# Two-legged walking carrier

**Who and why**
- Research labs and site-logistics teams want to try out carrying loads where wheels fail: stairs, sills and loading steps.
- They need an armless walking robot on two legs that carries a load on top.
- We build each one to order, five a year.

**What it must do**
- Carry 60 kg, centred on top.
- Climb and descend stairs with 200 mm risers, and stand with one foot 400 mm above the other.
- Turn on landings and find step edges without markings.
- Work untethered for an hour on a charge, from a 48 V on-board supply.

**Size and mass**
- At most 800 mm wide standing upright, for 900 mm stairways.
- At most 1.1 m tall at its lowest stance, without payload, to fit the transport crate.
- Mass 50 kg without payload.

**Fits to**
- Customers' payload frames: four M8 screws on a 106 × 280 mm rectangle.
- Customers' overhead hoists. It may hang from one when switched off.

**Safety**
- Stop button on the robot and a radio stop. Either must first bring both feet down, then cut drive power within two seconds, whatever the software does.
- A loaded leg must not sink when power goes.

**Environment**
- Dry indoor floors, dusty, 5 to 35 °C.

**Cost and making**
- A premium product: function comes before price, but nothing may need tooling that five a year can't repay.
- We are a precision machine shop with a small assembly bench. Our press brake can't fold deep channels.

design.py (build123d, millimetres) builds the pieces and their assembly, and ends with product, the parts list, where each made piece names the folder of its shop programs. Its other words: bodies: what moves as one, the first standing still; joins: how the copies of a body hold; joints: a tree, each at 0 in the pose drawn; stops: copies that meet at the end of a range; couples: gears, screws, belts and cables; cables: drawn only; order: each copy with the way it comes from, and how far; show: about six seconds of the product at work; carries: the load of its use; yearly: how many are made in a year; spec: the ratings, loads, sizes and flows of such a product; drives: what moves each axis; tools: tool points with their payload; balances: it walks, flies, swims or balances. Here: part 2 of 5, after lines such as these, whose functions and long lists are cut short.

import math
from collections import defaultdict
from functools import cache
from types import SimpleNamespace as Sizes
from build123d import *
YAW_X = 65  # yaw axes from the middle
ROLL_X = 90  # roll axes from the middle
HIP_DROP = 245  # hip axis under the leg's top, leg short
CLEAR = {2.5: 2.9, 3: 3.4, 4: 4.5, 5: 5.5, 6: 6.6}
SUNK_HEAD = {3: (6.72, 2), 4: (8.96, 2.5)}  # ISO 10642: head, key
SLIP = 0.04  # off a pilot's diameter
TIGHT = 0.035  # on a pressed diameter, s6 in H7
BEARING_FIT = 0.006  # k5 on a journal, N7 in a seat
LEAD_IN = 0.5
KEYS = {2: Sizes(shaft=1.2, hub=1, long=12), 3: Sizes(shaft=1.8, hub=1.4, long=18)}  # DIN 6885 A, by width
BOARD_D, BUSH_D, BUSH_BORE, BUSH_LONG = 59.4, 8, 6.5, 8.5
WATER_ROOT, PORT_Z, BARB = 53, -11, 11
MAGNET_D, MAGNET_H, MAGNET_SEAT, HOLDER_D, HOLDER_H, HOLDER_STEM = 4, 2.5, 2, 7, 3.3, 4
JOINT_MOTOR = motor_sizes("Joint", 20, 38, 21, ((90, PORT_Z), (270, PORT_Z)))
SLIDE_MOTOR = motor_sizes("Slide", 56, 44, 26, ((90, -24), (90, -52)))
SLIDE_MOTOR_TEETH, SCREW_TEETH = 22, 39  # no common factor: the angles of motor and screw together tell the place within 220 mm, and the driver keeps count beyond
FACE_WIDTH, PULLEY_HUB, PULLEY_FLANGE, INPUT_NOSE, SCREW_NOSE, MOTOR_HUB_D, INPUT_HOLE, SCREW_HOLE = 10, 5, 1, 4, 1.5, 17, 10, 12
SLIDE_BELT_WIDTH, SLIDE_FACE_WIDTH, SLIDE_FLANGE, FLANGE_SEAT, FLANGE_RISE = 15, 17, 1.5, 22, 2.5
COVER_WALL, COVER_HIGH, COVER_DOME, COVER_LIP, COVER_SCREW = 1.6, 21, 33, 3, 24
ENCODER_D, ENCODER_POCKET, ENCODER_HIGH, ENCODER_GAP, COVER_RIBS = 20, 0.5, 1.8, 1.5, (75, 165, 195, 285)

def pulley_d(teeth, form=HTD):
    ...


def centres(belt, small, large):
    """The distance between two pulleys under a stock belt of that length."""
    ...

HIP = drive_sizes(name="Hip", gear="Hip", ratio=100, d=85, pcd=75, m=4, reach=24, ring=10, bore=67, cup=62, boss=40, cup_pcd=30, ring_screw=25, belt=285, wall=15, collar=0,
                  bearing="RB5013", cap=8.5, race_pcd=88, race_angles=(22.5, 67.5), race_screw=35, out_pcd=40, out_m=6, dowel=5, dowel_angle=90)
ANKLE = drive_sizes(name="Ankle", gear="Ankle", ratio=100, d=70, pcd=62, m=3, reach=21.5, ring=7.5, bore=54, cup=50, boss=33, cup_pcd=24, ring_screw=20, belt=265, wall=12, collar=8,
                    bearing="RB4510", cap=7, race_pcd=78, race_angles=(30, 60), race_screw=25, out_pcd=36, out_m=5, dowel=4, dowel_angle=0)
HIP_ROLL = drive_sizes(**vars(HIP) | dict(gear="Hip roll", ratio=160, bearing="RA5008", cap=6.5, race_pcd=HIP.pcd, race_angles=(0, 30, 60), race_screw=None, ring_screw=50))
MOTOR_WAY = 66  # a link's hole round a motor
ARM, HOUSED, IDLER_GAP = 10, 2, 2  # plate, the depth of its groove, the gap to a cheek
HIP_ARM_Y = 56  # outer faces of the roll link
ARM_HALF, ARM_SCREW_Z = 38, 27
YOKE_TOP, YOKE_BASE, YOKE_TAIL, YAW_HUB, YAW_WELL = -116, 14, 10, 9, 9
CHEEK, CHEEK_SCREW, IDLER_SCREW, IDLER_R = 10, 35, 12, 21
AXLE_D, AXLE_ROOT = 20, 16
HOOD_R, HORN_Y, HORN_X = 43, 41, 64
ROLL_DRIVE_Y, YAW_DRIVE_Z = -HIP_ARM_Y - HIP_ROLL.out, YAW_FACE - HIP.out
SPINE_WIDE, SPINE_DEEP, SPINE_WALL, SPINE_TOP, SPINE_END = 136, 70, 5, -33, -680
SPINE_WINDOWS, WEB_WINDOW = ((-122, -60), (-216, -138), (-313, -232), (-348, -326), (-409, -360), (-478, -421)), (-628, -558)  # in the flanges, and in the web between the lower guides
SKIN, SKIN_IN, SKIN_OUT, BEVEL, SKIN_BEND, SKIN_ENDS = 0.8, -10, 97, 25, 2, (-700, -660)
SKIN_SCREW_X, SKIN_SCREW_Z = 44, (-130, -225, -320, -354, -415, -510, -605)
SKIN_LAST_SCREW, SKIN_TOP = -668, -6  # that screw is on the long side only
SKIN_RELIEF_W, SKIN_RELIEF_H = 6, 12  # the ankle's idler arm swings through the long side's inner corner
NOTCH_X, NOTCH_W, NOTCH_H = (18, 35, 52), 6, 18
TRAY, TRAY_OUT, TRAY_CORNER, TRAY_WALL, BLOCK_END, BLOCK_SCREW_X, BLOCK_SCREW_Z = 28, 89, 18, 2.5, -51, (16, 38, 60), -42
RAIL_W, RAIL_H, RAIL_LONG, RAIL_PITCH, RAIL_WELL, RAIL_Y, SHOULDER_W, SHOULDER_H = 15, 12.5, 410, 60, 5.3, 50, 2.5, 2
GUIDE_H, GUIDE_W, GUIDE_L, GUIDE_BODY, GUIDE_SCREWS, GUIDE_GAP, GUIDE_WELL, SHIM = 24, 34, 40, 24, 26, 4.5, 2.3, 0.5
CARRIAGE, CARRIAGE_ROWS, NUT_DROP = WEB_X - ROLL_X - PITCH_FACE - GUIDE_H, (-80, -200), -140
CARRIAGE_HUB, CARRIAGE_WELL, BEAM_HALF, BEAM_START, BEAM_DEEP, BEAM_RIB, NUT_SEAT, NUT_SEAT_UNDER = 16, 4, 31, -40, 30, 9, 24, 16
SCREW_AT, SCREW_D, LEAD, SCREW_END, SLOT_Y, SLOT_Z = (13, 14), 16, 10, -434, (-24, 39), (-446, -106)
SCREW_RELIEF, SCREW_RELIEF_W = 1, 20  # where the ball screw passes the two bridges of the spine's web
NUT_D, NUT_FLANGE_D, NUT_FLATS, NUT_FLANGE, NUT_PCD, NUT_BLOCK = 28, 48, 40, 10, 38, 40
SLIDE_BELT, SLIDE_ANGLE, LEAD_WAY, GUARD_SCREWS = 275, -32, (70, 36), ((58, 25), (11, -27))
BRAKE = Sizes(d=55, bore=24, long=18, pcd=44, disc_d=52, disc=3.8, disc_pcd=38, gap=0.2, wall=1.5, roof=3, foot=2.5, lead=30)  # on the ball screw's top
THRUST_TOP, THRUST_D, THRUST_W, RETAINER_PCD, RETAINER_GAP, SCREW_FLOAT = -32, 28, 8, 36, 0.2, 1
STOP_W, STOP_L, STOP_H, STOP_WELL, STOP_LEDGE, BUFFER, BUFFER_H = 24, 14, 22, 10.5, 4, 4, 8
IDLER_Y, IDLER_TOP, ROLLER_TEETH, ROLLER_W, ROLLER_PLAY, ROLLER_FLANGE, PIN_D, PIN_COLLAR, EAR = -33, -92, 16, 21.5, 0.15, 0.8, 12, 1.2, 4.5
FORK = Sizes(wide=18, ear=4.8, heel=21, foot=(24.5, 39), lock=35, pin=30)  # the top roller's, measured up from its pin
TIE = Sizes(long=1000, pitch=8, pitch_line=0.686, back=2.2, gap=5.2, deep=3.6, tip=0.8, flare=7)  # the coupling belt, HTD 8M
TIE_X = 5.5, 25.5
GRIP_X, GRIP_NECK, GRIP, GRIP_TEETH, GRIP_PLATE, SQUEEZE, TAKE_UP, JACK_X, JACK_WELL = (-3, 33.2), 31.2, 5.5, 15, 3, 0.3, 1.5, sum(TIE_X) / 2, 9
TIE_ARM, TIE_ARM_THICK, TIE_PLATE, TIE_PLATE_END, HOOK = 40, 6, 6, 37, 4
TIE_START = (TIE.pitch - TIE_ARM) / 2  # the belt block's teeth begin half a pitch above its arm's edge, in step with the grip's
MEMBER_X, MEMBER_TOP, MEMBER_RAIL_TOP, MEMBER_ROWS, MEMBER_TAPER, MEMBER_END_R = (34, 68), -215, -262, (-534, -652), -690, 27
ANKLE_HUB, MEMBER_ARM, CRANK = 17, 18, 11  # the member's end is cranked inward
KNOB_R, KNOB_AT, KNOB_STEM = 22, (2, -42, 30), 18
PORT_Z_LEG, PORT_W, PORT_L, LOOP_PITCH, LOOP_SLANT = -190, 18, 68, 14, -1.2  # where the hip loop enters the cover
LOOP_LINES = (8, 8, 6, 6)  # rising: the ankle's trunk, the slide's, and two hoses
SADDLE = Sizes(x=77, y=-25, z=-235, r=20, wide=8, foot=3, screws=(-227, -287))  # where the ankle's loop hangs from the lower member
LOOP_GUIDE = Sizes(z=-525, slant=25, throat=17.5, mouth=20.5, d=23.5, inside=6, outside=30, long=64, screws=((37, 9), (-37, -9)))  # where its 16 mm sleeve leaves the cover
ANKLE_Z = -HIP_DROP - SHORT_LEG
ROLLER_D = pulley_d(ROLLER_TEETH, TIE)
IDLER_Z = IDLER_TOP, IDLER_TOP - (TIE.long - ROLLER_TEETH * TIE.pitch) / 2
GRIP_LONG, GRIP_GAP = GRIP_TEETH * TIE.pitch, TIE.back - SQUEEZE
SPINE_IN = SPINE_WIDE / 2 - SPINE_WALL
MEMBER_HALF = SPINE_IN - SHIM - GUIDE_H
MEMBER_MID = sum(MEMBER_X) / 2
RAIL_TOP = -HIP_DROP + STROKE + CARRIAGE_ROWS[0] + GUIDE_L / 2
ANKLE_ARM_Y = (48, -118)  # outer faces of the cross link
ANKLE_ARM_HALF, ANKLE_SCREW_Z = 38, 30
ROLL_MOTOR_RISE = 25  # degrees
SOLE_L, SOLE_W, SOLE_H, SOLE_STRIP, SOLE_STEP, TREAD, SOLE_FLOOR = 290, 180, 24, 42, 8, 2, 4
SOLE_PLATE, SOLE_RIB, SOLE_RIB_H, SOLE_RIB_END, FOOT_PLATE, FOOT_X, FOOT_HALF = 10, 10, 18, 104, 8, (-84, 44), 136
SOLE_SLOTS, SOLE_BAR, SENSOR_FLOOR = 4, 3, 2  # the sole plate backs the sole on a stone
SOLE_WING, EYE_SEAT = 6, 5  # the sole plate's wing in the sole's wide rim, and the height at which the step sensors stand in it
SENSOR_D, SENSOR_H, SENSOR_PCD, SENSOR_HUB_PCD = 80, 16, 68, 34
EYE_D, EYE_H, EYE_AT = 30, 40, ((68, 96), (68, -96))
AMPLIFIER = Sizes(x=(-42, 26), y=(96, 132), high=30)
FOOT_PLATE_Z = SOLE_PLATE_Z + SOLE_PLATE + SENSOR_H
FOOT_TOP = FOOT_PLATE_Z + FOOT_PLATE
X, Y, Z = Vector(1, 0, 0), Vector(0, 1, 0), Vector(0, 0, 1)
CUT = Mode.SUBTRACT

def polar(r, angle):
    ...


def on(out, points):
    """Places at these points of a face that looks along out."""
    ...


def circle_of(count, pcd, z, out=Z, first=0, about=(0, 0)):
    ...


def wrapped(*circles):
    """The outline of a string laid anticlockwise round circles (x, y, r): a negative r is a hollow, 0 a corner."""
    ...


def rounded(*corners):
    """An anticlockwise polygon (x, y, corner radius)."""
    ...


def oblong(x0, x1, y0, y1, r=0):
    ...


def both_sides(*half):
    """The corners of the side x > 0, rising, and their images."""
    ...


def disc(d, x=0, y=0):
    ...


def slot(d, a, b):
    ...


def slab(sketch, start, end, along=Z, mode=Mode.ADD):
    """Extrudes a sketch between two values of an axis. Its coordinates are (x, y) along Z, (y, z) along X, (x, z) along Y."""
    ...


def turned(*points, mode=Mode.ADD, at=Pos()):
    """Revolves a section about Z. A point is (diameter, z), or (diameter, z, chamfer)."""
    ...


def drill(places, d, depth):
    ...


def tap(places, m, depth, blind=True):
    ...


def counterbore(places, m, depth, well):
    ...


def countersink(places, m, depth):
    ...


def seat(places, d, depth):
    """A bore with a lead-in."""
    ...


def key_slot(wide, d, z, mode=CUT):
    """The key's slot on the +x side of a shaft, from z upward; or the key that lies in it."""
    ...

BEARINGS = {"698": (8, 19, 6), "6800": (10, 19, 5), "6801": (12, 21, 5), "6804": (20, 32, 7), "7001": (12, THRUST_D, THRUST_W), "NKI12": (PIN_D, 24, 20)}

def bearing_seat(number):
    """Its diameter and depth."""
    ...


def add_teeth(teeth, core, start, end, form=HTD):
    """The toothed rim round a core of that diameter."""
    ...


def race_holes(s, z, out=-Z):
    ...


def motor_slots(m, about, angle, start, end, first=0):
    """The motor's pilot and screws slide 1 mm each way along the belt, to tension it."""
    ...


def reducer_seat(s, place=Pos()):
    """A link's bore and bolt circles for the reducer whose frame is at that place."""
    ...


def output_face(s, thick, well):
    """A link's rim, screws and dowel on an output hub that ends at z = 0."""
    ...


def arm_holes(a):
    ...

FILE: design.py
def arm(a, driven):
    """The driven arm sits on the roll reducer; the other carries the idler axle."""
    r, tip = a.s.hub / 2 + 2 if driven else AXLE_D - 5, a.end + 5
    with BuildPart() as plate:
        slab(wrapped((0, 0, r), (a.start - 2, 6 - a.half, 6), (tip - 2, 2 - a.half, 2), (tip - 2, a.half - 2, 2), (a.start - 2, a.half - 6, 6)), 0, ARM)
        slab(oblong(a.start - 0.03, a.end + 0.03, -50, 50), ARM - HOUSED, ARM, mode=CUT)
        counterbore(arm_holes(a), a.m, ARM, a.well)
        if driven:
            output_face(a.s, ARM, 5)
        else:
            seat(on(-Z, [(0, 0, 0)]), AXLE_ROOT, ARM)
        if a.start > 50:
            window = slot(14, (a.start - 14, -11), (a.start - 14, 11)) if driven else wrapped((24, -7, 7), (a.start - 12, -19, 7), (a.start - 12, 19, 7), (24, 7, 7))
            slab(window, 0, ARM, mode=CUT)
    return plate.part


@cache
def make_idler_axle():
    end = IDLER_GAP + BEARINGS["6804"][2]
    with BuildPart() as axle:
        turned((10, -ARM), (AXLE_ROOT + TIGHT, -ARM, LEAD_IN), (AXLE_ROOT + TIGHT, 0), (AXLE_D + 3, 0), (AXLE_D + 3, IDLER_GAP), (AXLE_D + BEARING_FIT, IDLER_GAP), (AXLE_D + BEARING_FIT, end, LEAD_IN), (10, end))
    return axle.part


def idler_seat():
    seat(on(Z, [(0, 0, 0)]), *bearing_seat("6804"))
    drill(on(Z, [(0, 0, 0)]), 29, CHEEK)


def base_groove(z, wide):
    slab(oblong(-YOKE_TOP - 0.03, wide - YOKE_TOP + 0.03, -60, 60), z - HOUSED, z, mode=CUT)


def cheek_holes(apart, z, base):
    return on(-Z, [(base / 2 - YOKE_TOP, y, z) for y in (-apart, apart)])


@cache
def make_roll_cheek():
    """The yoke's front wall: it houses the roll reducer and reaches down past the motor."""
    s, end = HIP_ROLL, YOKE_BASE - YOKE_TOP + 4
    with BuildPart() as cheek:
        slab(wrapped((0, 0, s.r), (end - 3, 3 - s.r, 3), (end - 3, s.r - 3, 3)), s.spline, s.seat)
        reducer_seat(s)
        slab(slot(MOTOR_WAY - 1, (s.offset - 1, 0), (s.offset + 0.2, 0)), s.spline, s.seat, mode=CUT)
        drill(on(Z, [(48, y, s.seat) for y in (-30, 30)]), 16, s.wall)
        base_groove(s.seat, YOKE_BASE)
        drill(cheek_holes(CHEEK_SCREW, s.spline, YOKE_BASE), CLEAR[6], s.wall)
    return cheek.part


@cache
def make_idler_cheek():
    end = YOKE_TAIL - YOKE_TOP + 4
    with BuildPart() as cheek:
        slab(wrapped((0, 0, IDLER_R), (end - 3, 3 - IDLER_R, 3), (end - 3, IDLER_R - 3, 3)), -CHEEK, 0)
        idler_seat()
        slab(slot(29, (36, 0), (97, 0)), -CHEEK, 0, mode=CUT)
        base_groove(0, YOKE_TAIL)
        drill(cheek_holes(IDLER_SCREW, -CHEEK, YOKE_TAIL), CLEAR[5], CHEEK)
    return cheek.part


@cache
def make_left_yoke_base():
    """Stands on the yaw reducer."""
    x, top = ROLL_X - YAW_X, YAW_HUB + YOKE_BASE
    front, back = ROLL_DRIVE_Y + HIP.seat - HOUSED, HIP_ARM_Y + IDLER_GAP + HOUSED
    with BuildPart() as base:
        slab(rounded((x - HIP.r, front, 0), (x + HIP.r, front, 0), (x + HIP.r, -48, 20), (x + IDLER_R, 30, 20), (x + IDLER_R, back, 0), (x - IDLER_R, back, 0), (-32, 14, 25)), YAW_HUB, top)
        slab(disc(HIP.hub), 0, YAW_HUB)
        output_face(HIP, top, YAW_WELL)
        drill(on(Z, [(0, 0, top)]), 20, top - 8)
        slab(wrapped((x - 15, front + 18, 8.5), (x + 15, front + 18, 8.5), (x, front + 32, 8.5)) + disc(14, x, 41), 0, top, mode=CUT)
        slab(oblong(-HIP.r, x + HIP.r, HIP.hub / 2 + 3, back), YAW_HUB, top - YOKE_TAIL, mode=CUT)  # its tail passes over the yaw motor
        tap(on(-Y, [(x + k, front, top - YOKE_BASE / 2) for k in (-CHEEK_SCREW, CHEEK_SCREW)]), 6, 14)
        tap(on(Y, [(x + k, back, top - YOKE_TAIL / 2) for k in (-IDLER_SCREW, IDLER_SCREW)]), 5, 10)
    return base.part


@cache
def make_right_yoke_base():
    with BuildPart() as base:
        add(make_left_yoke_base())
        mirror(about=Plane.YZ, mode=Mode.REPLACE)
    return base.part


def hood_holes(y):
    return [p for way in (1, -1) for p in on(way * Y, [(HORN_X - 7, way * y, HIP.seat - HIP.wall / 2)])]


@cache
def make_pitch_ring():
    s, half = HIP, HIP_ARM_Y - ARM + HOUSED
    with BuildPart() as ring:
        slab(rounded((-half, -half, 10), (42, -half, 2.5), (42, -HORN_Y, 4), (HORN_X, -HORN_Y, 3), (HORN_X, HORN_Y, 3), (42, HORN_Y, 4), (42, half, 2.5), (-half, half, 10)), s.spline, s.seat)
        slab(disc(MOTOR_WAY, s.offset), s.spline, s.seat, mode=CUT)
        reducer_seat(s)
        for way in (1, -1):
            tap(on(way * Y, [(x, way * half, s.seat - s.wall / 2) for x in (-ARM_SCREW_Z, ARM_SCREW_Z)]), 6, 15)
        tap(hood_holes(HORN_Y), 3, 7)
    return ring.part


@cache
def make_motor_hood():
    s, wall = HIP, HOOD_R - HORN_Y
    start, end, skirt = s.face + COVER_LIP + 0.5, s.pad - JOINT_MOTOR.end + 3.5, HORN_X - 14
    outline = lambda r: wrapped((s.offset, 0, r), (skirt, r, 0), (skirt, -r, 0))
    with BuildPart() as hood:
        slab(outline(HOOD_R), start, end)
        fillet(hood.edges().group_by(Axis.Z)[-1].sort_by(Axis.X)[1:], 8)
        with BuildPart(mode=CUT) as room:
            slab(wrapped((s.offset, 0, HORN_Y), (skirt - 5, HORN_Y, 0), (skirt - 5, -HORN_Y, 0)), start - 1, end - wall)
            fillet(room.edges().group_by(Axis.Z)[-1].sort_by(Axis.X)[1:], 6)
        drill(hood_holes(HOOD_R), CLEAR[3], wall)
        slab(oblong(s.offset - 5, s.offset + 5, start - 1, s.pad - PORT_Z + 5), -HOOD_R, HOOD_R, Y, CUT)  # ways for the hoses
        slab(oblong(-15, 15, end - 28, end - 3, 6), s.offset + 20, s.offset + HOOD_R, X, CUT)  # and for the cable
    return hood.part


@cache
def make_carriage():
    """On the pitch reducer; x points up the leg. Two deep ribs between the rails take the leg's moment to a cross beam at each row of guide blocks."""
    half, (upper, lower), inside = RAIL_Y + GUIDE_W / 2 + 2, CARRIAGE_ROWS, BEAM_HALF - BEAM_RIB
    row, nut_top, nut_end = GUIDE_BODY / 2 - 2, NUT_DROP + NUT_BLOCK / 2, NUT_DROP - NUT_BLOCK / 2
    side = [(lower - row, half, 4), (lower + row, half, 4), (lower + row, BEAM_HALF, 9), (upper - row, BEAM_HALF, 9), (upper - row, half, 4), (upper + row, half, 4), (upper + row + 6, 40, 12), (0, 36, 0)]
    with BuildPart() as plate:
        slab(rounded(*[(x, -y, r) for x, y, r in side], *side[::-1]) + disc(72), 0, CARRIAGE)
        slab(oblong(BEAM_START, 0, -BEAM_HALF, BEAM_HALF) + disc(2 * BEAM_HALF), CARRIAGE, CARRIAGE_HUB)
        for end, deep in ((nut_top, BEAM_DEEP), (nut_end - 6, NUT_SEAT + HOUSED), (lower + row + 8, CARRIAGE + 4)):
            slab(oblong(end, BEAM_START, -BEAM_HALF, BEAM_HALF), CARRIAGE, deep)
        output_face(HIP, CARRIAGE_HUB, 7)
        slab(oblong(nut_end - 0.03, nut_top + 0.03, -half, half), NUT_SEAT, BEAM_DEEP, mode=CUT)
        slab(oblong(lower + row - 4, upper - row + 4, -inside, inside, 8.5), 0, NUT_SEAT_UNDER, mode=CUT)
        for start, stop in ((upper + row - 4, BEAM_START - 8), (nut_top + 4, upper - row + 4), (lower + row - 4, nut_end - 3)):
            slab(oblong(start, stop, -inside, inside, 8.5), 0, BEAM_DEEP, mode=CUT)
        counterbore(carriage_guide_holes(), 4, CARRIAGE, CARRIAGE_WELL)
        drill(carriage_nut_holes(), CLEAR[4], NUT_SEAT - NUT_SEAT_UNDER)
    return plate.part


def carriage_guide_holes():
    return on(-Z, [(x, way * RAIL_Y + k * GUIDE_SCREWS / 2, 0) for x in CARRIAGE_ROWS for way in (1, -1) for k in (1, -1)])


def carriage_nut_holes():
    return on(-Z, [(NUT_DROP + z, -SCREW_AT[1] - y, NUT_SEAT_UNDER) for y, z in nut_seat_spots()])


@cache
def make_ankle_ring():
    """Houses the ankle's pitch reducer and reaches round its motor."""
    s, front, back = ANKLE, ARM - HOUSED - ANKLE_ARM_Y[0], HOUSED - ARM - ANKLE_ARM_Y[1]
    with BuildPart() as ring:
        slab(oblong(front, back, -s.r, s.r, 2), s.back, s.seat)
        slab(slot(MOTOR_WAY - 1, (s.offset - 1, 0), (s.offset + 1, 0)), s.back, s.seat, mode=CUT)
        drill(on(Z, [(42, y, s.seat) for y in (-29, 29)]), 10, s.wall)
        reducer_seat(s)
        for out, x in ((-X, front), (X, back)):
            tap(on(out, [(x, y, s.seat - s.wall / 2) for y in (-ANKLE_SCREW_Z, ANKLE_SCREW_Z)]), 5, 10.5)
    return ring.part


# ================================================================ foot
ANKLE_ROLL = Plane((0, ANKLE_ARM_Y[0] + ANKLE.out, 0), (-math.cos(math.radians(ROLL_MOTOR_RISE)), 0, math.sin(math.radians(ROLL_MOTOR_RISE))), -Y).location
FOOT_CHEEK_Y = ANKLE_ARM_Y[0] + ANKLE.out - ANKLE.seat + ANKLE.wall / 2
HEEL_Y = ANKLE_ARM_Y[1] - IDLER_GAP - CHEEK / 2
FOOT_CHEEK_X, HEEL_X = (-28, 0, 28), (-18, 18)
SOLE_POCKET = (-SOLE_W / 2 + 9, SOLE_W / 2 - SOLE_STRIP, -SOLE_L / 2 + 9, SOLE_L / 2 - 9)
SOLE_SCREWS = [(x, y) for x in (-68, 38) for y in (-128, 128)]


def sole_bed(gap):
    """The outline of the sole's pocket, or of the plate that lies in it with that gap."""
    x0, x1, _, y1 = SOLE_POCKET
    left, step, right, end, shoulder = x0 + gap, x1 - gap, SOLE_W / 2 - 9 - gap, y1 - gap, y1 - SOLE_STEP - gap
    return rounded((left, -end, 10), (step, -end, 3.5), (step, -shoulder, 3.5), (right, -shoulder, 10), (right, shoulder, 10), (step, shoulder, 3.5), (step, end, 3.5), (left, end, 10))


@cache
def make_foot_cheek():
    s, foot = ANKLE, FOOT_TOP - HOUSED
    screws = [(ANKLE_ROLL * hole).position for hole in race_holes(s, 0)]
    with BuildPart() as cheek:
        slab(wrapped(*sorted(((p.X, p.Z, 4.7) for p in screws if p.Z > -10), reverse=True), (-s.r, foot, 0), (s.r, foot, 0)), FOOT_CHEEK_Y - s.wall / 2, FOOT_CHEEK_Y + s.wall / 2, Y)
        reducer_seat(s, ANKLE_ROLL)
        slab(slot(14, (-19, -51), (19, -51)), FOOT_CHEEK_Y - s.wall, FOOT_CHEEK_Y + s.wall, Y, CUT)
        tap(on(-Z, [(x, FOOT_CHEEK_Y, foot) for x in FOOT_CHEEK_X]), 5, 12)
    return cheek.part


@cache
def make_heel_cheek():
    foot = HOUSED - FOOT_TOP
    with BuildPart() as cheek:
        slab(wrapped((0, 0, IDLER_R), (foot - 34, -IDLER_R - 14, -16), (foot - 10, -26, 3), (foot, -29, 0), (foot, 29, 0), (foot - 10, 26, 3), (foot - 34, IDLER_R + 14, -16)), -CHEEK, 0)
        idler_seat()
        slab(slot(18, (34, 0), (foot - 20, 0)), -CHEEK, 0, mode=CUT)
        tap(on(X, [(foot, y, -CHEEK / 2) for y in HEEL_X]), 5, 12)
    return cheek.part


def foot_holes():
    return on(-Z, [(x, FOOT_CHEEK_Y, FOOT_PLATE_Z) for x in FOOT_CHEEK_X] + [(x, HEEL_Y, FOOT_PLATE_Z) for x in HEEL_X])


def amplifier_holes(z):
    return on(-Z, [(x, sum(AMPLIFIER.y) / 2, z) for x in (AMPLIFIER.x[0] + 8, AMPLIFIER.x[1] - 8)])


@cache
def make_foot_plate():
    with BuildPart() as plate:
        slab(oblong(*FOOT_X, -FOOT_HALF, FOOT_HALF, 12), FOOT_PLATE_Z, FOOT_TOP)
        for y, wide in ((FOOT_CHEEK_Y, ANKLE.wall), (HEEL_Y, CHEEK)):
            slab(oblong(-46, 60, y - wide / 2 - 0.03, y + wide / 2 + 0.03, 4), FOOT_TOP - HOUSED, FOOT_TOP, mode=CUT)
        for pocket in ((FOOT_X[0] + 4, -49, -FOOT_HALF + 5, FOOT_HALF - 5), (-40, -14, -112, -68), (12, 38, -112, -68), (-60, -39, 81, FOOT_HALF - 4), (-29, 13, 81, FOOT_HALF - 4), (23, 41, 81, FOOT_HALF - 4)):
            slab(oblong(*pocket, 8), FOOT_PLATE_Z, FOOT_TOP - 1.2, mode=CUT)
        seat(on(-Z, [(0, 0, FOOT_PLATE_Z)]), 16, FOOT_PLATE)
        drill(circle_of(6, SENSOR_HUB_PCD, FOOT_TOP), CLEAR[5], FOOT_PLATE)
        drill(foot_holes(), CLEAR[5], FOOT_PLATE)
        drill(amplifier_holes(FOOT_PLATE_Z), CLEAR[3], FOOT_PLATE)
    return plate.part


@cache
def make_force_sensor():
    """Six axes; the hub goes to the foot plate and the rim to the sole plate."""
    with BuildPart() as sensor:
        turned((0, 0.5), (56, 0.5), (56, 0), (SENSOR_D, 0, LEAD_IN), (SENSOR_D, SENSOR_H - 1), (48, SENSOR_H - 1), (48, SENSOR_H), (16 - SLIP, SENSOR_H), (16 - SLIP, SENSOR_H + 3, LEAD_IN), (0, SENSOR_H + 3))
        drill(circle_of(6, SENSOR_HUB_PCD, SENSOR_H) + circle_of(6, SENSOR_PCD, 0, -Z), 5, 10)
    return sensor.part


@cache
def make_sole_plate():
    """Two tall ribs run from toe to heel past the force sensor. Between them, bars and a floor under the sensor back the sole.

    A wing backs the sole's wide rim and carries the step sensors.
    """
    x0, x1, y0, y1 = SOLE_POCKET
    half, inside = x1 - 0.3, x1 - 0.3 - SOLE_RIB
    pitch = (2 * inside + SOLE_BAR) / SOLE_SLOTS
    with BuildPart() as plate:
        slab(oblong(x0 + 0.3, half, y0 + 0.3, y1 - 0.3, 10), 0, SOLE_PLATE)
        slab(sole_bed(0.3), 0, SOLE_WING)
        slab(oblong(-half, half, -SOLE_RIB_END, SOLE_RIB_END), SOLE_PLATE, SOLE_RIB_H)
        slab(wrapped((0, 0, SENSOR_D / 2 + 0.7), (0, 60, inside)) + wrapped((0, 0, SENSOR_D / 2 + 0.7), (0, -60, inside)), SOLE_PLATE, SOLE_RIB_H, mode=CUT)
        for way in (1, -1):
            span = way * (SENSOR_D / 2), way * (y1 - 11)
            slab(oblong(-inside, inside, *span, 14), SOLE_PLATE, SOLE_RIB_H, mode=CUT)
            for k in range(SOLE_SLOTS):
                slab(oblong(k * pitch - inside, (k + 1) * pitch - SOLE_BAR - inside, *span, 6.5), 0, SOLE_RIB_H, mode=CUT)
            slab(oblong(x0 + 5, -half, way * 40, way * (y1 - 14), 9), 0, SOLE_PLATE, mode=CUT)
        slab(oblong(x0 + 5, -half, -30, 30, 9), 0, SOLE_PLATE, mode=CUT)
        drill(on(Z, [(0, 0, SOLE_PLATE)]), 48, SOLE_PLATE - SENSOR_FLOOR)
        counterbore(circle_of(6, SENSOR_PCD, 0, -Z), 5, SOLE_PLATE, 5.5)
        tap(on(-Z, [(x, y, 0) for x, y in SOLE_SCREWS]), 4, SOLE_PLATE, blind=False)
        drill(on(Z, [(x, y, SOLE_WING) for x, y in EYE_AT]), EYE_D + 0.2, SOLE_WING - EYE_SEAT)
        drill(on(Z, [(x, y, SOLE_WING) for x, y in EYE_AT]), 18, SOLE_WING)
    return plate.part


def sole_outline():
    x, y, strip = SOLE_W / 2, SOLE_L / 2, SOLE_W / 2 - SOLE_STRIP
    return rounded((-x, -y, 10), (strip, -y, 3), (strip + 4, SOLE_STEP - y, 4), (x, SOLE_STEP - y, 12), (x, y - SOLE_STEP, 12), (strip + 4, y - SOLE_STEP, 4), (strip, y, 3), (-x, y, 10))


@cache
def make_sole():
    high, wall, (x0, _, _, y1) = SOLE_H - TREAD, 2, SOLE_POCKET
    with BuildPart() as sole:
        slab(sole_outline(), 0, high)
        chamfer(sole.edges().group_by(Axis.Z)[-1], 1.5)
        slab(sole_bed(0), SOLE_FLOOR, high, mode=CUT)
        # Its rim is cored out from below, except beside the plate's wing, and the tread closes the cores
        cores = [(wall - SOLE_W / 2, x0 - wall, y, y + 64) for y in range(-131, 131, 66)]
        cores += [(x, x + 61, way * (y1 + wall), way * (SOLE_L / 2 - wall)) for x in (x0 + 2, x0 + 65) for way in (1, -1)]
        for core in cores:
            slab(oblong(*core, 2), 0, high - 2.5, mode=CUT)
        countersink(on(-Z, [(x, y, 0) for x, y in SOLE_SCREWS]), 4, SOLE_FLOOR)
        drill(on(Z, [(x, y, high) for x, y in EYE_AT]), EYE_D + 1, high - SOLE_FLOOR - EYE_SEAT)  # the step sensors reach into its wall
        drill(on(Z, [(x, y, high) for x, y in EYE_AT]), 18, high)
    return sole.part


@cache
def make_tread():
    with BuildPart() as tread:
        slab(sole_outline(), 0, TREAD)
        drill(on(Z, [(x, y, TREAD) for x, y in EYE_AT]), 18, TREAD)
        drill(on(Z, [(x, y, TREAD) for x, y in SOLE_SCREWS]), 10, TREAD)
    return tread.part


@cache
def make_step_sensor():
    """Looks down through the sole for the edge of a step."""
    with BuildPart() as sensor:
        turned((0, 0), (EYE_D, 0, 1), (EYE_D, EYE_H, 2), (14, EYE_H), (14, EYE_H + 10, 1), (0, EYE_H + 10))
    return sensor.part


@cache
def make_amplifier():
    with BuildPart() as box:
        slab(oblong(*AMPLIFIER.x, *AMPLIFIER.y, 5), 0, AMPLIFIER.high)
        fillet(box.edges().group_by(Axis.Z)[-1], 4.5)
        drill(amplifier_holes(0), 3, 6)
    return box.part


# ================================================================ leg
SLIDE_OFFSET = centres(SLIDE_BELT, SLIDE_MOTOR_TEETH, SCREW_TEETH)
SLIDE_MOTOR_AT = tuple(a + b for a, b in zip(SCREW_AT, polar(SLIDE_OFFSET, SLIDE_ANGLE)))
SLIDE_TEETH_Z = -TRAY + 0.5 + PULLEY_HUB + SLIDE_FLANGE
ARMATURE_Z = SLIDE_TEETH_Z + SLIDE_FACE_WIDTH
SCREW_TOP = BRAKE.long - 3
STRANDS = IDLER_Y + ROLLER_D / 2, IDLER_Y - ROLLER_D / 2  # the coupling belt's toothed faces
RAIL_HOLES = [-(RAIL_LONG % RAIL_PITCH) / 2 - k * RAIL_PITCH for k in range(RAIL_LONG // RAIL_PITCH + 1)]
STOP_ENDS = (RAIL_TOP + BUFFER, 1), (RAIL_TOP - RAIL_LONG - BUFFER, -1)  # a stop's face, and the side where its body lies
BRACKET_FOOT, ROLLER_BORE = 31, BEARINGS["NKI12"][1] - 0.02  # P7
BRIDGE_SCREWS = (BRACKET_FOOT, -7), (BRACKET_FOOT, 7), (-BRACKET_FOOT, 4)
SCREW_NOSE_D, SCREW_KEY_Z = 10, ARMATURE_Z + PULLEY_HUB - 0.5 - KEYS[3].long
SCREW_ENCODER_Z = SCREW_TOP + HOLDER_H - MAGNET_SEAT + MAGNET_H + ENCODER_GAP + ENCODER_HIGH
TRAY_BULGE = pulley_d(SCREW_TEETH) / 2 + 2.3
MOUNT_SCREWS = [(18, SPINE_WIDE / 2 - 6.5), (34, 6.5 - SPINE_WIDE / 2)]


def flange_holes(spots, y=SPINE_WIDE / 2):
    return [p for way in (1, -1) for p in on(way * Y, [(x, way * y, z) for x, z in spots])]

def lower_guide_holes():
    return flange_holes([(MEMBER_MID + k * GUIDE_SCREWS / 2, z) for z in MEMBER_ROWS for k in (1, -1)])


def skin_holes(y):
    return flange_holes([(SKIN_SCREW_X, z) for z in SKIN_SCREW_Z], y) + on(-Y, [(SKIN_SCREW_X, -y, SKIN_LAST_SCREW)])


def block_holes(y):
    return flange_holes([(x, BLOCK_SCREW_Z) for x in BLOCK_SCREW_X], y)


def block_web_holes(x):
    return on(-X, [(x, y, BLOCK_SCREW_Z) for y in (-14, -24.5)])


def tension_holes():
    return on(-X, [(0, IDLER_Y + k * 5, IDLER_Z[0] + FORK.lock) for k in (1, -1)])


def steady_holes(x):
    return on(X, [(x, SCREW_AT[1] + k * 8, SLOT_Z[0] - 14) for k in (1, -1)])


def bumper_holes(y):
    return on(Y, [(x, y, SPINE_END + 6) for x in (46, 58)])


def stop_seats(way):
    """The stops of one rail: x runs away from it and z off the web."""
    return [Plane((0, way * RAIL_Y, z), end * Z, -X).location for z, end in STOP_ENDS]


def stop_holes(z):
    return on(Z, [(STOP_L / 2, k * (STOP_W / 2 - 6), z) for k in (1, -1)])


def jack_hole(z):
    return on(Z, [(JACK_X, IDLER_Y, z)])


@cache
def make_spine():
    """A channel milled all over: the carriage's rails lie against shoulders outside its web, and the lower member runs between its flanges, which are whole at the guides."""
    half, rail_edge, (near, far), (low, high) = SPINE_WIDE / 2, RAIL_Y + RAIL_W / 2, SLOT_Y, SLOT_Z
    grip_end, grip_side = NUT_DROP - HIP_DROP + NUT_BLOCK / 2 - GRIP_LONG - BUFFER, STRANDS[0] + 10
    with BuildPart() as spine:
        slab(oblong(0, SPINE_DEEP, -half, half) - oblong(SPINE_WALL, SPINE_DEEP + 1, -SPINE_IN, SPINE_IN), SPINE_END, SPINE_TOP)
        for way in (1, -1):
            slab(oblong(way * rail_edge, way * (rail_edge + SHOULDER_W), RAIL_TOP - RAIL_LONG, RAIL_TOP), -SHOULDER_H, 0, X)
            for z, end in STOP_ENDS:
                slab(oblong(way * RAIL_Y - STOP_W / 2, way * RAIL_Y + STOP_W / 2, z + end * STOP_L, z + end * (STOP_L + STOP_LEDGE)), -SHOULDER_H, 0, X)
        nut_way = rounded((near, grip_end, 4.5), (grip_side, grip_end, 4.5), (grip_side, low, 2), (far, low, 5), (far, high, 5), (near, high, 5))
        for window in (nut_way, oblong(SCREW_AT[1] - 22, SCREW_AT[1] + 22, BLOCK_END - 1, 0, 5), oblong(-14, far, high + 10, BLOCK_END - 11, 10), oblong(-16, 44, *WEB_WINDOW, 16)):
            slab(window, -1, SPINE_WALL, X, CUT)
        slab(oblong(SCREW_AT[1] - SCREW_RELIEF_W / 2, SCREW_AT[1] + SCREW_RELIEF_W / 2, high, BLOCK_END), SPINE_WALL - SCREW_RELIEF, SPINE_WALL, X, CUT)
        for span in SPINE_WINDOWS:
            slab(oblong(13, SPINE_DEEP - 9, *span, 10.5), -half, half, Y, CUT)
        rails = on(-X, [(0, y, RAIL_TOP + z) for y in (-RAIL_Y, RAIL_Y) for z in RAIL_HOLES])
        tap(rails + [place * hole for way in (1, -1) for place in stop_seats(way) for hole in stop_holes(0)], 4, SPINE_WALL, blind=False)
        tap(on(X, [(SPINE_WALL, IDLER_Y + y, IDLER_Z[1] - x) for x, y in BRIDGE_SCREWS]) + steady_holes(SPINE_WALL) + bumper_holes(half), 4, SPINE_WALL, blind=False)
        drill(on(-X, [(0, IDLER_Y, IDLER_Z[1])]), PIN_D, SPINE_WALL)
        # The top roller's fork slides in slots, to tension the coupling belt.
        slab(slot(FORK.wide + 0.1, (IDLER_Y, IDLER_Z[0] - TAKE_UP), (IDLER_Y, IDLER_Z[0] + FORK.heel + TAKE_UP)), 0, SPINE_WALL, X, CUT)
        for _, y, z in (hole.position for hole in tension_holes()):
            slab(slot(CLEAR[4], (y, z - TAKE_UP), (y, z + TAKE_UP)), 0, SPINE_WALL, X, CUT)
        drill(block_web_holes(0) + block_holes(half), CLEAR[4], SPINE_WALL)
        counterbore(lower_guide_holes(), 4, SPINE_WALL, GUIDE_WELL)
        tap(skin_holes(half), 3, SPINE_WALL, blind=False)
    return spine.part


def skin_outline(more, r):
    half, out = SPINE_WIDE / 2 + more, SKIN_OUT - SKIN + more
    cut = BEVEL - (SKIN - more) * (2 - math.sqrt(2))
    return [(out - cut, -half, r), (out, cut - half, r), (out, half - cut, r), (out - cut, half, r)]


def bevel_place(way, z):
    """The middle of a bevel of the leg's cover."""
    return Plane((SKIN_OUT - BEVEL / 2, way * (SPINE_WIDE / 2 + SKIN - BEVEL / 2), z), Z, (1, way, 0)).location


LOOP_PLACE = bevel_place(-1, LOOP_GUIDE.z)
LOOP_AXIS = Pos(0, 0, -SKIN / 2) * Rot(0, LOOP_GUIDE.slant - 90, 0)  # in that place: down and outward


def leg_cover(rear):
    """rear: the side, +1 or -1 along y, where the loop from the hip comes in."""
    half = SPINE_WIDE / 2
    section = lambda more, x: rounded((x, -half - more, 0), *skin_outline(more, SKIN_BEND + more), (x, half + more, 0))
    with BuildPart() as cover:
        slab(section(SKIN, SKIN_IN) - section(0, SKIN_IN - 1), SKIN_ENDS[0], SKIN_TOP)
        slab(oblong(SKIN_OUT - BEVEL - 4, SKIN_OUT + 1, -80, 80), SPINE_TOP, 0, mode=CUT)
        slab(oblong(SKIN_IN - 1, SKIN_OUT + 1, -half + 2, 80) + oblong(SKIN_OUT - BEVEL - 4, SKIN_OUT + 1, -80, 0), SKIN_ENDS[0] - 1, SKIN_ENDS[1], mode=CUT)
        slab(Pos(SKIN_IN, SKIN_ENDS[0]) * oblong(-SKIN_RELIEF_W, SKIN_RELIEF_W, -SKIN_RELIEF_H, SKIN_RELIEF_H, 2), -half, -half - SKIN, Y, CUT)
        for way, end in zip((-1, 1), SKIN_ENDS):
            for x in NOTCH_X:
                slab(slot(NOTCH_W, (x, end - NOTCH_W), (x, end + NOTCH_H - NOTCH_W / 2)) + slot(NOTCH_W, (x, SKIN_TOP - NOTCH_W), (x, 0)), way * (half - 1), way * (half + 3), Y, CUT)
        drill(skin_holes(half + SKIN), CLEAR[3], SKIN)
        drill(block_holes(half + SKIN), CLEAR[4], SKIN)
        extrude(bevel_place(rear, PORT_Z_LEG) * port(0), -SKIN, mode=CUT)
        extrude(LOOP_PLACE * loop_opening(0.2), -SKIN, mode=CUT)
        drill([LOOP_PLACE * hole for hole in loop_guide_holes(-SKIN)], CLEAR[3], SKIN)
    return cover.part


def port(more):
    return slot(PORT_W + 2 * more, ((PORT_W - PORT_L) / 2, 0), ((PORT_L - PORT_W) / 2, 0))


def loop_rise(k):
    return LOOP_PITCH * (k - (len(LOOP_LINES) - 1) / 2)


@cache
def make_loop_grommet():
    """A blind oval grommet; the lines pierce its web, which grips them."""
    with BuildPart() as rubber:
        slab(port(0), -SKIN, 0)
        for start in (0, -SKIN - 1.2):
            slab(port(2) - port(-1.5), start, start + 1.2)
        for k, d in enumerate(LOOP_LINES):
            with Locations(*on(Vector(LOOP_SLANT, 0, math.sqrt(2)), [(loop_rise(k), 0, 0)])):
                Cylinder(d / 2, 40, mode=CUT)
    return rubber.part


def loop_opening(more):
    g = LOOP_GUIDE
    return slot(g.d + 0.5 + 2 * more, ((g.d - g.long) / 2, 0), ((g.long - g.d) / 2, 0))


def loop_guide_holes(z):
    return on(-Z, [(x, y, z) for x, y in LOOP_GUIDE.screws])


@cache
def make_loop_guide():
    """Lines the cover's opening all round. The ankle's trunk slides in its sleeve through the throat, which is bell-mouthed at both ends."""
    g, lining = LOOP_GUIDE, -SKIN - 1.5
    with BuildPart() as guide:
        turned((0, -g.long / 2), (g.d, -g.long / 2), (g.d, g.outside), (0, g.outside), at=LOOP_AXIS)
        with BuildPart(mode=CUT):
            turned((0, -g.long), (2 * g.d, -g.long), (2 * g.d, -g.inside), (0, -g.inside), at=LOOP_AXIS)
            split(bisect_by=Plane.XY, keep=Keep.BOTTOM)
        slab(loop_opening(0), lining, 0)
        slab(oblong(-g.long / 2 - 10, g.long / 2 + 10, -15, 15, 6), 0, 2)
        for x, y in g.screws:
            slab(disc(8, x, y), 0, 7.5)
        drill(loop_guide_holes(0), 4, 6)
        with BuildSketch(Plane.XZ, mode=Mode.PRIVATE) as bore:
            with BuildLine():
                throat, mouth = g.throat / 2, g.mouth / 2
                Line((throat, 0), (throat, g.outside - g.inside))
                TangentArc((throat, 0), (mouth, -g.inside), tangent=(0, -1))
                TangentArc((throat, g.outside - g.inside), (mouth, g.outside), tangent=(0, 1))
                Polyline((mouth, -g.inside), (mouth, -g.long), (0, -g.long), (0, g.outside), (mouth, g.outside))
            make_face()
        revolve(LOOP_AXIS * bore.sketch, Axis.Z.located(LOOP_AXIS), mode=CUT)
    return guide.part


def mount_feet(z):
    return on(Z, [(x, y, z) for x, y in MOUNT_SCREWS])


def guard_holes(z):
    return on(Z, [(x, y, z) for x, y in GUARD_SCREWS])


def retainer_holes(z):
    return circle_of(3, RETAINER_PCD, z, first=60, about=SCREW_AT)


@cache
def make_top_block():
    """An open tray for the slide's belt, with the ball screw's bearings and the motor under it."""
    half, (sx, sy), (mx, my) = SPINE_WIDE / 2, SCREW_AT, SLIDE_MOTOR_AT
    plug = SPINE_IN - 0.03

    def tray(wall):
        r, x = TRAY_BULGE + 0.6 * wall, SKIN_IN + TRAY_WALL - wall
        reach = math.sqrt((r + 8) ** 2 - (sx - x + 8) ** 2)
        y, out, corner = half - TRAY_WALL + wall, TRAY_OUT - TRAY_WALL + wall, 7 if not wall else 2
        cut = TRAY_CORNER + corner / 2
        return [(x + corner, corner - y, corner), (out - cut, corner - y, corner), (out - corner, cut - y, corner), (out - corner, y - cut, corner),
                (out - cut, y - corner, corner), (x + corner, y - corner, corner), (x - 8, sy + reach + 0.01, -8), (sx, sy, r), (x - 8, sy - reach - 0.01, -8)]

    def boss(x, y):
        wall, way = half - TRAY_WALL, math.copysign(1, y)
        corners = [(x - 18, half, 0), (x - 18, wall, 0), (x - 8, wall, 6), (x - 4, wall - 8, 4), (x + 4, wall - 8, 4), (x + 8, wall, 6), (x + 18, wall, 0), (x + 18, half, 0)]
        return rounded(*[(u, way * v, r) for u, v, r in corners[::int(way)]])

    with BuildPart() as block:
        slab(wrapped(*tray(TRAY_WALL)), SPINE_TOP, 0)
        slab(rounded((0, -half, 0), (SKIN_OUT - BEVEL - 2, -half, 3), (SKIN_OUT, BEVEL + 2 - half, 3), (SKIN_OUT, half - BEVEL - 2, 3), (SKIN_OUT - BEVEL - 2, half, 3), (0, half, 0)), SPINE_TOP, -TRAY)
        slab(rounded((SPINE_WALL, -plug, 2), (SPINE_DEEP - 2, -plug, 2), (SPINE_DEEP - 2, plug, 2), (SPINE_WALL, plug, 2),
                     (SPINE_WALL, sy + 17, 3.2), (sx - 19, sy + 17, 7), (sx - 19, sy - 17, 7), (SPINE_WALL, sy - 17, 3.2)), BLOCK_END, SPINE_TOP)
        slab(wrapped(*tray(0)), -TRAY, 0, mode=CUT)
        for x, y in MOUNT_SCREWS:
            slab(boss(x, y) & wrapped(*tray(TRAY_WALL)), -TRAY, 0)
        slab(slot(MOTOR_WAY, (mx - 6, my), (mx + 20, my)), BLOCK_END, SPINE_TOP, mode=CUT)
        slab(rounded((38, 0, 0), (TRAY_OUT, 0, 0), (TRAY_OUT, 52, 0), (9, 52, 6.2), (9, 39, 6.2), (38, 39, 6)), BLOCK_END, SPINE_TOP, mode=CUT)
        slab(rounded((9, -52, 4.5), (TRAY_OUT, -52, 0), (TRAY_OUT, -30, 0), (38, -30, 0), (38, -40, 0), (9, -40, 4.5)), BLOCK_END, SPINE_TOP, mode=CUT)
        seat(on(Z, [(sx, sy, -TRAY)]), THRUST_D - BEARING_FIT, -TRAY - THRUST_TOP + 2 * THRUST_W)
        drill(on(Z, [(sx, sy, -TRAY)]), THRUST_D - 4, -TRAY - BLOCK_END)
        motor_slots(SLIDE_MOTOR, SLIDE_MOTOR_AT, SLIDE_ANGLE, SPINE_TOP, -TRAY, first=60)
        drill(on(Z, [(*LEAD_WAY, -TRAY)]), BUSH_D, -TRAY - SPINE_TOP)
        counterbore(jack_hole(-TRAY), 4, -TRAY - BLOCK_END, JACK_WELL)
        tap(guard_holes(-TRAY), 3, 7)
        tap(retainer_holes(-TRAY), 3, 6)
        tap(mount_feet(0), 3, 7)
        tap(block_holes(plug), 4, 7.5)
        tap(block_web_holes(SPINE_WALL), 4, 8.5)
    return block.part


@cache
def make_belt_guard():
    """Lies in the tray, over and round the slide's belt."""
    under, wall, skirt = ARMATURE_Z + SLIDE_FLANGE + 0.9, 1.4, 5 - TRAY
    hull = lambda more: wrapped((*SCREW_AT, TRAY_BULGE + more), (*SLIDE_MOTOR_AT, pulley_d(SLIDE_MOTOR_TEETH) / 2 + FLANGE_RISE + 1.3 + more))
    with BuildPart() as guard:
        slab(hull(wall) & oblong(SKIN_IN + TRAY_WALL + 1.5, TRAY_OUT, -60, 60), skirt, under + wall)
        slab(disc(2 * TRAY_BULGE - 1, *SCREW_AT), under, under + wall)
        for x, y in GUARD_SCREWS:
            slab(slot(9.5, (x, y), ((x + SLIDE_MOTOR_AT[0]) / 2, (y + SCREW_AT[1]) / 2 - 10)), skirt, under + wall)
            slab(disc(9.5, x, y), -TRAY, skirt)
        slab(hull(0), -TRAY, under, mode=CUT)
        drill(on(Z, [(*SCREW_AT, 0)]), BRAKE.disc_d + 3, 6)
        counterbore(guard_holes(0), 3, TRAY, -skirt)
    return guard.part


@cache
def make_retainer():
    """Its spigot clamps the outer rings; its flange stands clear of the tray."""
    spigot_end = THRUST_TOP + TRAY - RETAINER_GAP
    with BuildPart() as ring:
        turned((23, 3), (RETAINER_PCD + 10, 3), (RETAINER_PCD + 10, 0), (THRUST_D - SLIP, 0), (THRUST_D - SLIP, spigot_end, LEAD_IN), (23, spigot_end))
        countersink(circle_of(3, RETAINER_PCD, 3, first=60), 3, 3)
    return ring.part


def armature_holes(z):
    return circle_of(3, BRAKE.disc_pcd, z)


def brake_holes(z):
    return circle_of(3, BRAKE.pcd, z, first=BRAKE.lead + 60)


@cache
def make_brake_body():
    """Its permanent magnet draws the armature on; its coil cancels that field to let go."""
    with BuildPart() as brake:
        turned((BRAKE.bore, 0), (BRAKE.d - SLIP, 0), (BRAKE.d - SLIP, BRAKE.long, LEAD_IN), (BRAKE.bore, BRAKE.long))
        drill(brake_holes(BRAKE.long), 3, 7)
    return brake.part


@cache
def make_brake_disc():
    """The armature with its flat spring, drawn as one and let go"""
    with BuildPart() as plate:
        slab(disc(BRAKE.disc_d) - disc(BRAKE.bore + 2), 0, BRAKE.disc)
        drill(armature_holes(BRAKE.disc), SUNK_HEAD[3][0], 1)
        countersink(armature_holes(BRAKE.disc - 1), 3, BRAKE.disc)
    return plate.part


@cache
def make_brake_mount():
    """Across the leg's top; countersunk screws centre it, its cup centres the brake, and its pocket the ball screw's encoder."""
    b, here = BRAKE, Pos(*SCREW_AT, 0)
    cup, top, boss = (*SCREW_AT, b.d / 2 + b.wall), b.long + b.roof, SCREW_ENCODER_Z + 1.5
    with BuildPart() as mount:
        slab(wrapped((*MOUNT_SCREWS[1], 6), cup, (*MOUNT_SCREWS[0], 6), cup, (*KNOB_AT[:2], KNOB_STEM / 2)), 0, b.foot)
        slab(disc(b.d + 2 * b.wall, *SCREW_AT), b.foot, top)
        slab(disc(ENCODER_D + 5, *SCREW_AT), top, boss)
        seat(on(-Z, [(*SCREW_AT, 0)]), b.d, b.long)
        drill(on(-Z, [(*SCREW_AT, 0)]), ENCODER_D + 0.2, SCREW_ENCODER_Z)
        countersink(mount_feet(b.foot), 3, b.foot)
        countersink([here * hole for hole in brake_holes(top)], 3, b.roof)
        drill(on(Z, [(*KNOB_AT[:2], b.foot)]), CLEAR[3], b.foot)
        drill([here * hole for hole in on(Z, [(7, 0, boss), (*polar(b.pcd / 2, b.lead), boss)])], 4, boss - b.long)  # for both leads
    return mount.part


@cache
def make_knob():
    centre = KNOB_AT[2] - BRAKE.foot
    with BuildPart() as knob:
        slab(disc(KNOB_STEM), 0, centre - KNOB_R + 4)
        with Locations((0, 0, centre)):
            Sphere(KNOB_R)
            Sphere(KNOB_R - 1.6, mode=CUT)
        drill(on(-Z, [(0, 0, 0)]), 4, 5)
        drill(circle_of(2, KNOB_STEM + 8, 0, -Z), 5, centre)  # lets the powder out
    return knob.part


@cache
def make_ball_screw():
    # The ball track is not drawn
    shoulder, nose = THRUST_TOP - 2 * THRUST_W, SCREW_NOSE_D - 0.02
    with BuildPart() as screw:
        turned((0, SCREW_TOP - HOLDER_STEM - 0.5), (MAGNET_D + 0.1, SCREW_TOP - HOLDER_STEM - 0.5), (MAGNET_D + 0.1, SCREW_TOP), (nose, SCREW_TOP, LEAD_IN), (nose, SLIDE_TEETH_Z - SCREW_NOSE),
               (12, SLIDE_TEETH_Z - SCREW_NOSE), (12, THRUST_TOP - 1), (12 + BEARING_FIT, THRUST_TOP - 1), (12 + BEARING_FIT, shoulder), (SCREW_D, shoulder),
               (SCREW_D, SCREW_END + 2), (12.5, SCREW_END + 2), (12.5, SCREW_END), (10 + BEARING_FIT, SCREW_END), (10 + BEARING_FIT, SCREW_END - 7, LEAD_IN), (0, SCREW_END - 7))
        key_slot(3, SCREW_NOSE_D, SCREW_KEY_Z)
    return screw.part


def nut_holes(z):
    return on(-Z, [(*polar(NUT_PCD / 2, angle), z) for angle in (60, 120, 240, 300)])


@cache
def make_ball_nut():
    with BuildPart() as nut:
        turned((SCREW_D + 0.1, NUT_BLOCK + 5), (NUT_D - SLIP, NUT_BLOCK + 5, LEAD_IN), (NUT_D - SLIP, 0), (NUT_FLANGE_D, 0), (NUT_FLANGE_D, -NUT_FLANGE), (SCREW_D + 0.1, -NUT_FLANGE))
        slab(oblong(-NUT_FLATS / 2, NUT_FLATS / 2, -30, 30), -NUT_FLANGE, NUT_BLOCK + 5, mode=Mode.INTERSECT)
        drill(nut_holes(-NUT_FLANGE), CLEAR[5], NUT_FLANGE)
    return nut.part


@cache
def make_nut(m, flats, high):
    with BuildPart() as nut:
        with BuildSketch():
            RegularPolygon(flats / 2, 6, major_radius=False)
            Circle(m / 2, mode=CUT)
        extrude(amount=high)
    return nut.part


def grip_holes(y, about=(0, 0)):
    """Into the nut block, on both sides of the belt."""
    return on(-Y, [(x - about[0], y - about[1], z) for x in (TIE_X[0] - 4, TIE_X[1] + 2.9) for z in (-4, 4, 12)])


def grip_plate_holes(y):
    return on(Y, [(x, y, NUT_BLOCK / 2 - GRIP_LONG + z) for x in (TIE_X[0] - 4, TIE_X[1] + 4) for z in (TIE.pitch, 4 * TIE.pitch, 7 * TIE.pitch)])


def nut_seat_spots():
    """The nut block's screws, as (y, z) from the nut's middle."""
    return [(y, z) for y in (3, -13) for z in (-12, 12)]


@cache
def make_nut_block():
    """Reaches from the carriage through the spine's slot to the ball nut and the coupling belt."""
    back, face = NUT_SEAT - CARRIAGE - GUIDE_H - SCREW_AT[0], STRANDS[0] + GRIP_GAP - SCREW_AT[1]
    with BuildPart() as block:
        slab(rounded((back, face, 0), (GRIP_NECK - SCREW_AT[0], face, 0), (NUT_FLATS / 2, face + 10, 0), (NUT_FLATS / 2, 22, 9), (-16, 22, 8), (back, 10, 0)), -NUT_BLOCK / 2, NUT_BLOCK / 2)
        seat(on(-Z, [(0, 0, -NUT_BLOCK / 2)]), NUT_D, NUT_BLOCK)
        tap(nut_holes(-NUT_BLOCK / 2), 5, 11.5)
        tap(on(-X, [(back, y, z) for y, z in nut_seat_spots()]), 4, 9)
        tap(grip_holes(STRANDS[0] + GRIP_GAP, SCREW_AT), 3, 10)
    return block.part


def belt_teeth(y, way, start):
    """Grooves for the coupling belt's teeth in a face that looks along way, from start upward. Each tooth bears 148 N."""
    for k in range(GRIP_TEETH):
        z = start + (k + 0.5) * TIE.pitch
        slab(slot(TIE.gap, (TIE_X[0], z), (TIE_X[1], z)), y + way * GRIP_GAP, y - way * TIE.deep, Y, CUT)


@cache
def make_belt_grip():
    """Its rails seat on the nut block when the belt's back is squeezed; their hooks take the belt's pull off the screws."""
    face, top = STRANDS[0], NUT_BLOCK / 2
    end = top - GRIP_LONG
    with BuildPart() as grip:
        slab(oblong(*GRIP_X, end, top + HOOK), face, face - GRIP, Y)
        for rail in ((GRIP_X[0], TIE_X[0] - 0.3), (TIE_X[1] + 0.3, GRIP_X[1])):
            slab(oblong(*rail, end, top), face, face + GRIP_GAP, Y)
            slab(oblong(*rail, top, top + HOOK), face, face + GRIP_GAP + 3, Y)
        slab(oblong(GRIP_NECK, GRIP_X[1] + 10, -top - NUT_FLANGE, top + 20, 5), face - GRIP, 0, Y, CUT)  # passes the motor
        slab(oblong(TIE_X[0] - 0.3, TIE_X[1] + 0.3, top, top + 2 * HOOK, 1.7), face - GRIP, face, Y, CUT)  # the belt's next tooth passes between the hooks
        belt_teeth(face, 1, end)
        drill(grip_holes(face - GRIP), CLEAR[3], GRIP + GRIP_GAP)
        tap(grip_plate_holes(face + GRIP_GAP), 4, GRIP + GRIP_GAP, blind=False)
    return grip.part


@cache
def make_grip_plate():
    """Squeezes the belt into the grip below the ball nut's flange."""
    face = STRANDS[0] + GRIP_GAP
    with BuildPart() as plate:
        slab(oblong(*GRIP_X, NUT_BLOCK / 2 - GRIP_LONG, -NUT_BLOCK / 2 - NUT_FLANGE - 1, 2), face, face + GRIP_PLATE, Y)
        drill(grip_plate_holes(face + GRIP_PLATE), CLEAR[4], GRIP_PLATE)
    return plate.part


def tie_holes(y):
    return on(-Y, [(x, y, k * (TIE_ARM / 2 - 7)) for x in (43, 55) for k in (1, -1)])


def tie_plate_holes(y):
    return on(-Y, [(TIE_X[1] + 5.5, y, TIE_START + k * TIE.pitch) for k in (1, 4, 7, 10, 13)])


@cache
def make_belt_block():
    """Its arm is screwed to the lower member's side and hooks over the member's end, which bears the foot's load."""
    face, half, arm_face, reach = STRANDS[1], TIE_ARM / 2, -MEMBER_HALF - TIE_ARM_THICK, MEMBER_X[1] - 8
    with BuildPart() as block:
        slab(oblong(TIE_X[0], TIE_PLATE_END, TIE_START, TIE_START + GRIP_LONG), face + TIE_PLATE, face, Y)
        slab(oblong(TIE_X[1] + 0.5, TIE_PLATE_END, -half, TIE_START + GRIP_LONG), face, face - GRIP_GAP, Y)
        slab(oblong(TIE_X[1] + 0.5, TIE_PLATE_END, -half, half + 2 * HOOK), -MEMBER_HALF, face, Y)
        slab(oblong(TIE_PLATE_END, reach, -half, half + 2 * HOOK), -MEMBER_HALF, arm_face, Y)
        slab(oblong(TIE_X[1] + 0.5, MEMBER_MID, half, half + 2 * HOOK), -MEMBER_HALF, 2 * HOOK - MEMBER_HALF, Y)
        belt_teeth(face, -1, TIE_START)
        drill(tie_holes(arm_face), CLEAR[4], TIE_ARM_THICK)
        tap(tie_plate_holes(face - GRIP_GAP), 4, GRIP_GAP - face - MEMBER_HALF, blind=False)
    return block.part


@cache
def make_belt_plate():
    face = STRANDS[1] - GRIP_GAP
    with BuildPart() as plate:
        slab(oblong(TIE_X[0], TIE_PLATE_END, TIE_START, TIE_START + GRIP_LONG, 2), face, face - TIE_PLATE, Y)
        countersink(tie_plate_holes(face - TIE_PLATE), 4, TIE_PLATE)
    return plate.part


@cache
def make_roller():
    """A toothed pulley on a needle bearing; its flange and the spine's web keep the belt on it."""
    bore, top = ROLLER_BORE, ROLLER_W - ROLLER_PLAY
    flange, core = top - ROLLER_FLANGE, bore + 4
    with BuildPart() as roller:
        turned((21, ROLLER_PLAY), (core, ROLLER_PLAY), (core, flange), (ROLLER_D + 3, flange), (ROLLER_D + 3, top), (bore, top, LEAD_IN), (bore, PIN_COLLAR), (21, PIN_COLLAR))
        add_teeth(ROLLER_TEETH, core, ROLLER_PLAY, flange, TIE)
    return roller.part


@cache
def make_roller_pin():
    d, collar = PIN_D - 0.02, PIN_D + 3.5
    with BuildPart() as pin:
        turned((7, -SPINE_WALL), (d, -SPINE_WALL, LEAD_IN), (d, 0), (collar, 0), (collar, PIN_COLLAR), (d, PIN_COLLAR), (d, ROLLER_W + EAR, LEAD_IN), (7, ROLLER_W + EAR))
    return pin.part


@cache
def make_roller_bracket():
    """Bridges the bottom roller, which bears twice the foot's load. One foot stands inside the belt, narrow enough for the belt block to pass."""
    top, end = ROLLER_W + EAR, BRACKET_FOOT + 5
    with BuildPart() as bracket:
        slab(wrapped((0, 0, 13), (end, -10, 3), (end, 10, 3), (-end, 10, 3), (-end, -1.5, 3), (-15.9, -10.5, -6)), ROLLER_W, top)
        slab(oblong(BRACKET_FOOT - 8, BRACKET_FOOT + 8, -13, 13, 3), 0, ROLLER_W)
        slab(oblong(-BRACKET_FOOT - 8, 8 - BRACKET_FOOT, -4.5, 13, 3), 0, ROLLER_W)
        seat(on(-Z, [(0, 0, ROLLER_W)]), PIN_D, EAR)
        counterbore(on(Z, [(x, y, top) for x, y in BRIDGE_SCREWS]), 4, top, top - 20)
    return bracket.part


@cache
def make_tension_bracket():
    """A fork that holds the top roller's pin at both ends; its inner ear slides in the spine's web.

    A jack screw in the tray draws it up in the belt's middle plane; two screws from the leg's inner face then lock it.
    """
    f, top = FORK, ROLLER_W + EAR
    (throat, end), r = f.foot, f.wide / 2
    with BuildPart() as bracket:
        slab(wrapped((0, 0, r), (end, -r, 0), (end, r, 0)), 0, top)
        slab(slot(f.wide, (0, 0), (f.heel, 0)), -f.ear, 0)
        slab(oblong(-2 * r, throat, 0, ROLLER_W, 3.2), -r, r, Y, CUT)
        seat(on(Z, [(0, 0, top)]), PIN_D, top + f.ear)
        tap(on(-Z, [(f.lock, y, 0) for y in (-5, 5)]), 4, 8.5)
        tap(on(X, [(end, 0, JACK_X - SPINE_WALL)]), 4, end - throat, blind=False)
    return bracket.part


@cache
def make_roller_washer():
    with BuildPart() as washer:
        slab(disc(PIN_D + 6) - disc(PIN_D + 0.05), 0, PIN_COLLAR)
    return washer.part


@cache
def make_screw_steady():
    """Holds the ball screw's free end. The bearing slides in its seat, so that only the thrust pair locates the screw."""
    (sx, sy), (_, outside, wide), top = SCREW_AT, BEARINGS["6800"], SCREW_END + SCREW_FLOAT
    with BuildPart() as steady:
        slab(oblong(0, sx + 13, sy - 14, sy + 14, 2), SLOT_Z[0], top)
        slab(oblong(SPINE_WALL, SPINE_WALL + 7, sy - 14, sy + 14, 2), SLOT_Z[0] - 20, SLOT_Z[0])
        seat(on(Z, [(sx, sy, top)]), outside, wide + 2 * SCREW_FLOAT)
        drill(on(Z, [(sx, sy, top)]), 16, wide + 5)
        drill(steady_holes(SPINE_WALL + 7), CLEAR[4], 7)
    return steady.part


def rail_section(more):
    w, waist = RAIL_W / 2 + more, RAIL_W / 2 - 1.5 + more
    return rounded(*both_sides((w, -more, 0), (w, 6, 0), (waist, 7.5, 0), (waist, 8.5, 0), (w, 10, 0), (w, RAIL_H + more, 0)))


@cache
def make_rail():
    """Runs down from z = 0 and stands on y = 0."""
    with BuildPart() as rail:
        slab(rail_section(0), -RAIL_LONG, 0)
        counterbore(on(Y, [(0, RAIL_H, z) for z in RAIL_HOLES]), 4, RAIL_H, RAIL_WELL)
    return rail.part


def guide_holes():
    return on(Y, [(k * GUIDE_SCREWS / 2, GUIDE_H, 0) for k in (1, -1)])


@cache
def make_guide_block():
    with BuildPart() as block:
        slab(oblong(-GUIDE_W / 2, GUIDE_W / 2, GUIDE_GAP, GUIDE_H), -GUIDE_BODY / 2, GUIDE_BODY / 2)
        slab(oblong(0.5 - GUIDE_W / 2, GUIDE_W / 2 - 0.5, GUIDE_GAP, GUIDE_H - 1), -GUIDE_L / 2, GUIDE_L / 2)  # end caps and wipers
        slab(rail_section(0.05), -GUIDE_L, GUIDE_L, mode=CUT)
        drill(guide_holes(), 4, 8)
    return block.part


@cache
def make_stop_block():
    """Stands across a rail's end, with its back on a ledge of the spine."""
    with BuildPart() as block:
        slab(oblong(0, STOP_L, -STOP_W / 2, STOP_W / 2), 0, STOP_H)
        counterbore(stop_holes(STOP_H), 4, STOP_H, STOP_WELL)
    return block.part


@cache
def make_buffer():
    """On the stop's face, where the guide block bridges its rail."""
    with BuildPart() as buffer:
        slab(oblong(-BUFFER, 0, -STOP_W / 2, STOP_W / 2), STOP_H - BUFFER_H, STOP_H)
    return buffer.part


def saddle_holes(x):
    return on(X, [(x, 3 - MEMBER_HALF, z) for z in SADDLE.screws])


@cache
def make_cable_saddle():
    """Rides on the lower member. The ankle's trunk is tied over it, and hangs from there in its sleeve inside the cover."""
    s, foot = SADDLE, MEMBER_X[1]
    with BuildPart() as saddle:
        slab(slot(9, *[(hole.position.Y, hole.position.Z) for hole in saddle_holes(foot)]), foot, foot + s.foot, X)
        slab(oblong(s.y - 15, s.y - 1, s.z - 7, s.z + 8, 3), foot, s.x, X)
        slab(disc(2 * s.r, s.y, s.z) & oblong(s.y - s.r, s.y + s.r, s.z - 7, s.z + s.r), s.x - s.wide / 2, s.x + s.wide / 2, X)
        drill(on(X, [(s.x + s.wide / 2, s.y + y, s.z + z) for y, z in (polar(s.r - 5, angle) for angle in (45, 110, 175))]), 4, s.wide)  # for the ties
        counterbore(saddle_holes(s.x + s.wide / 2), 3, s.x + s.wide / 2 - foot, s.x + s.wide / 2 - foot - s.foot)
    return saddle.part


MEMBER_FRAME = Plane((MEMBER_X[0] - CRANK - ANKLE_HUB, 0, ANKLE_Z), Z, X).location
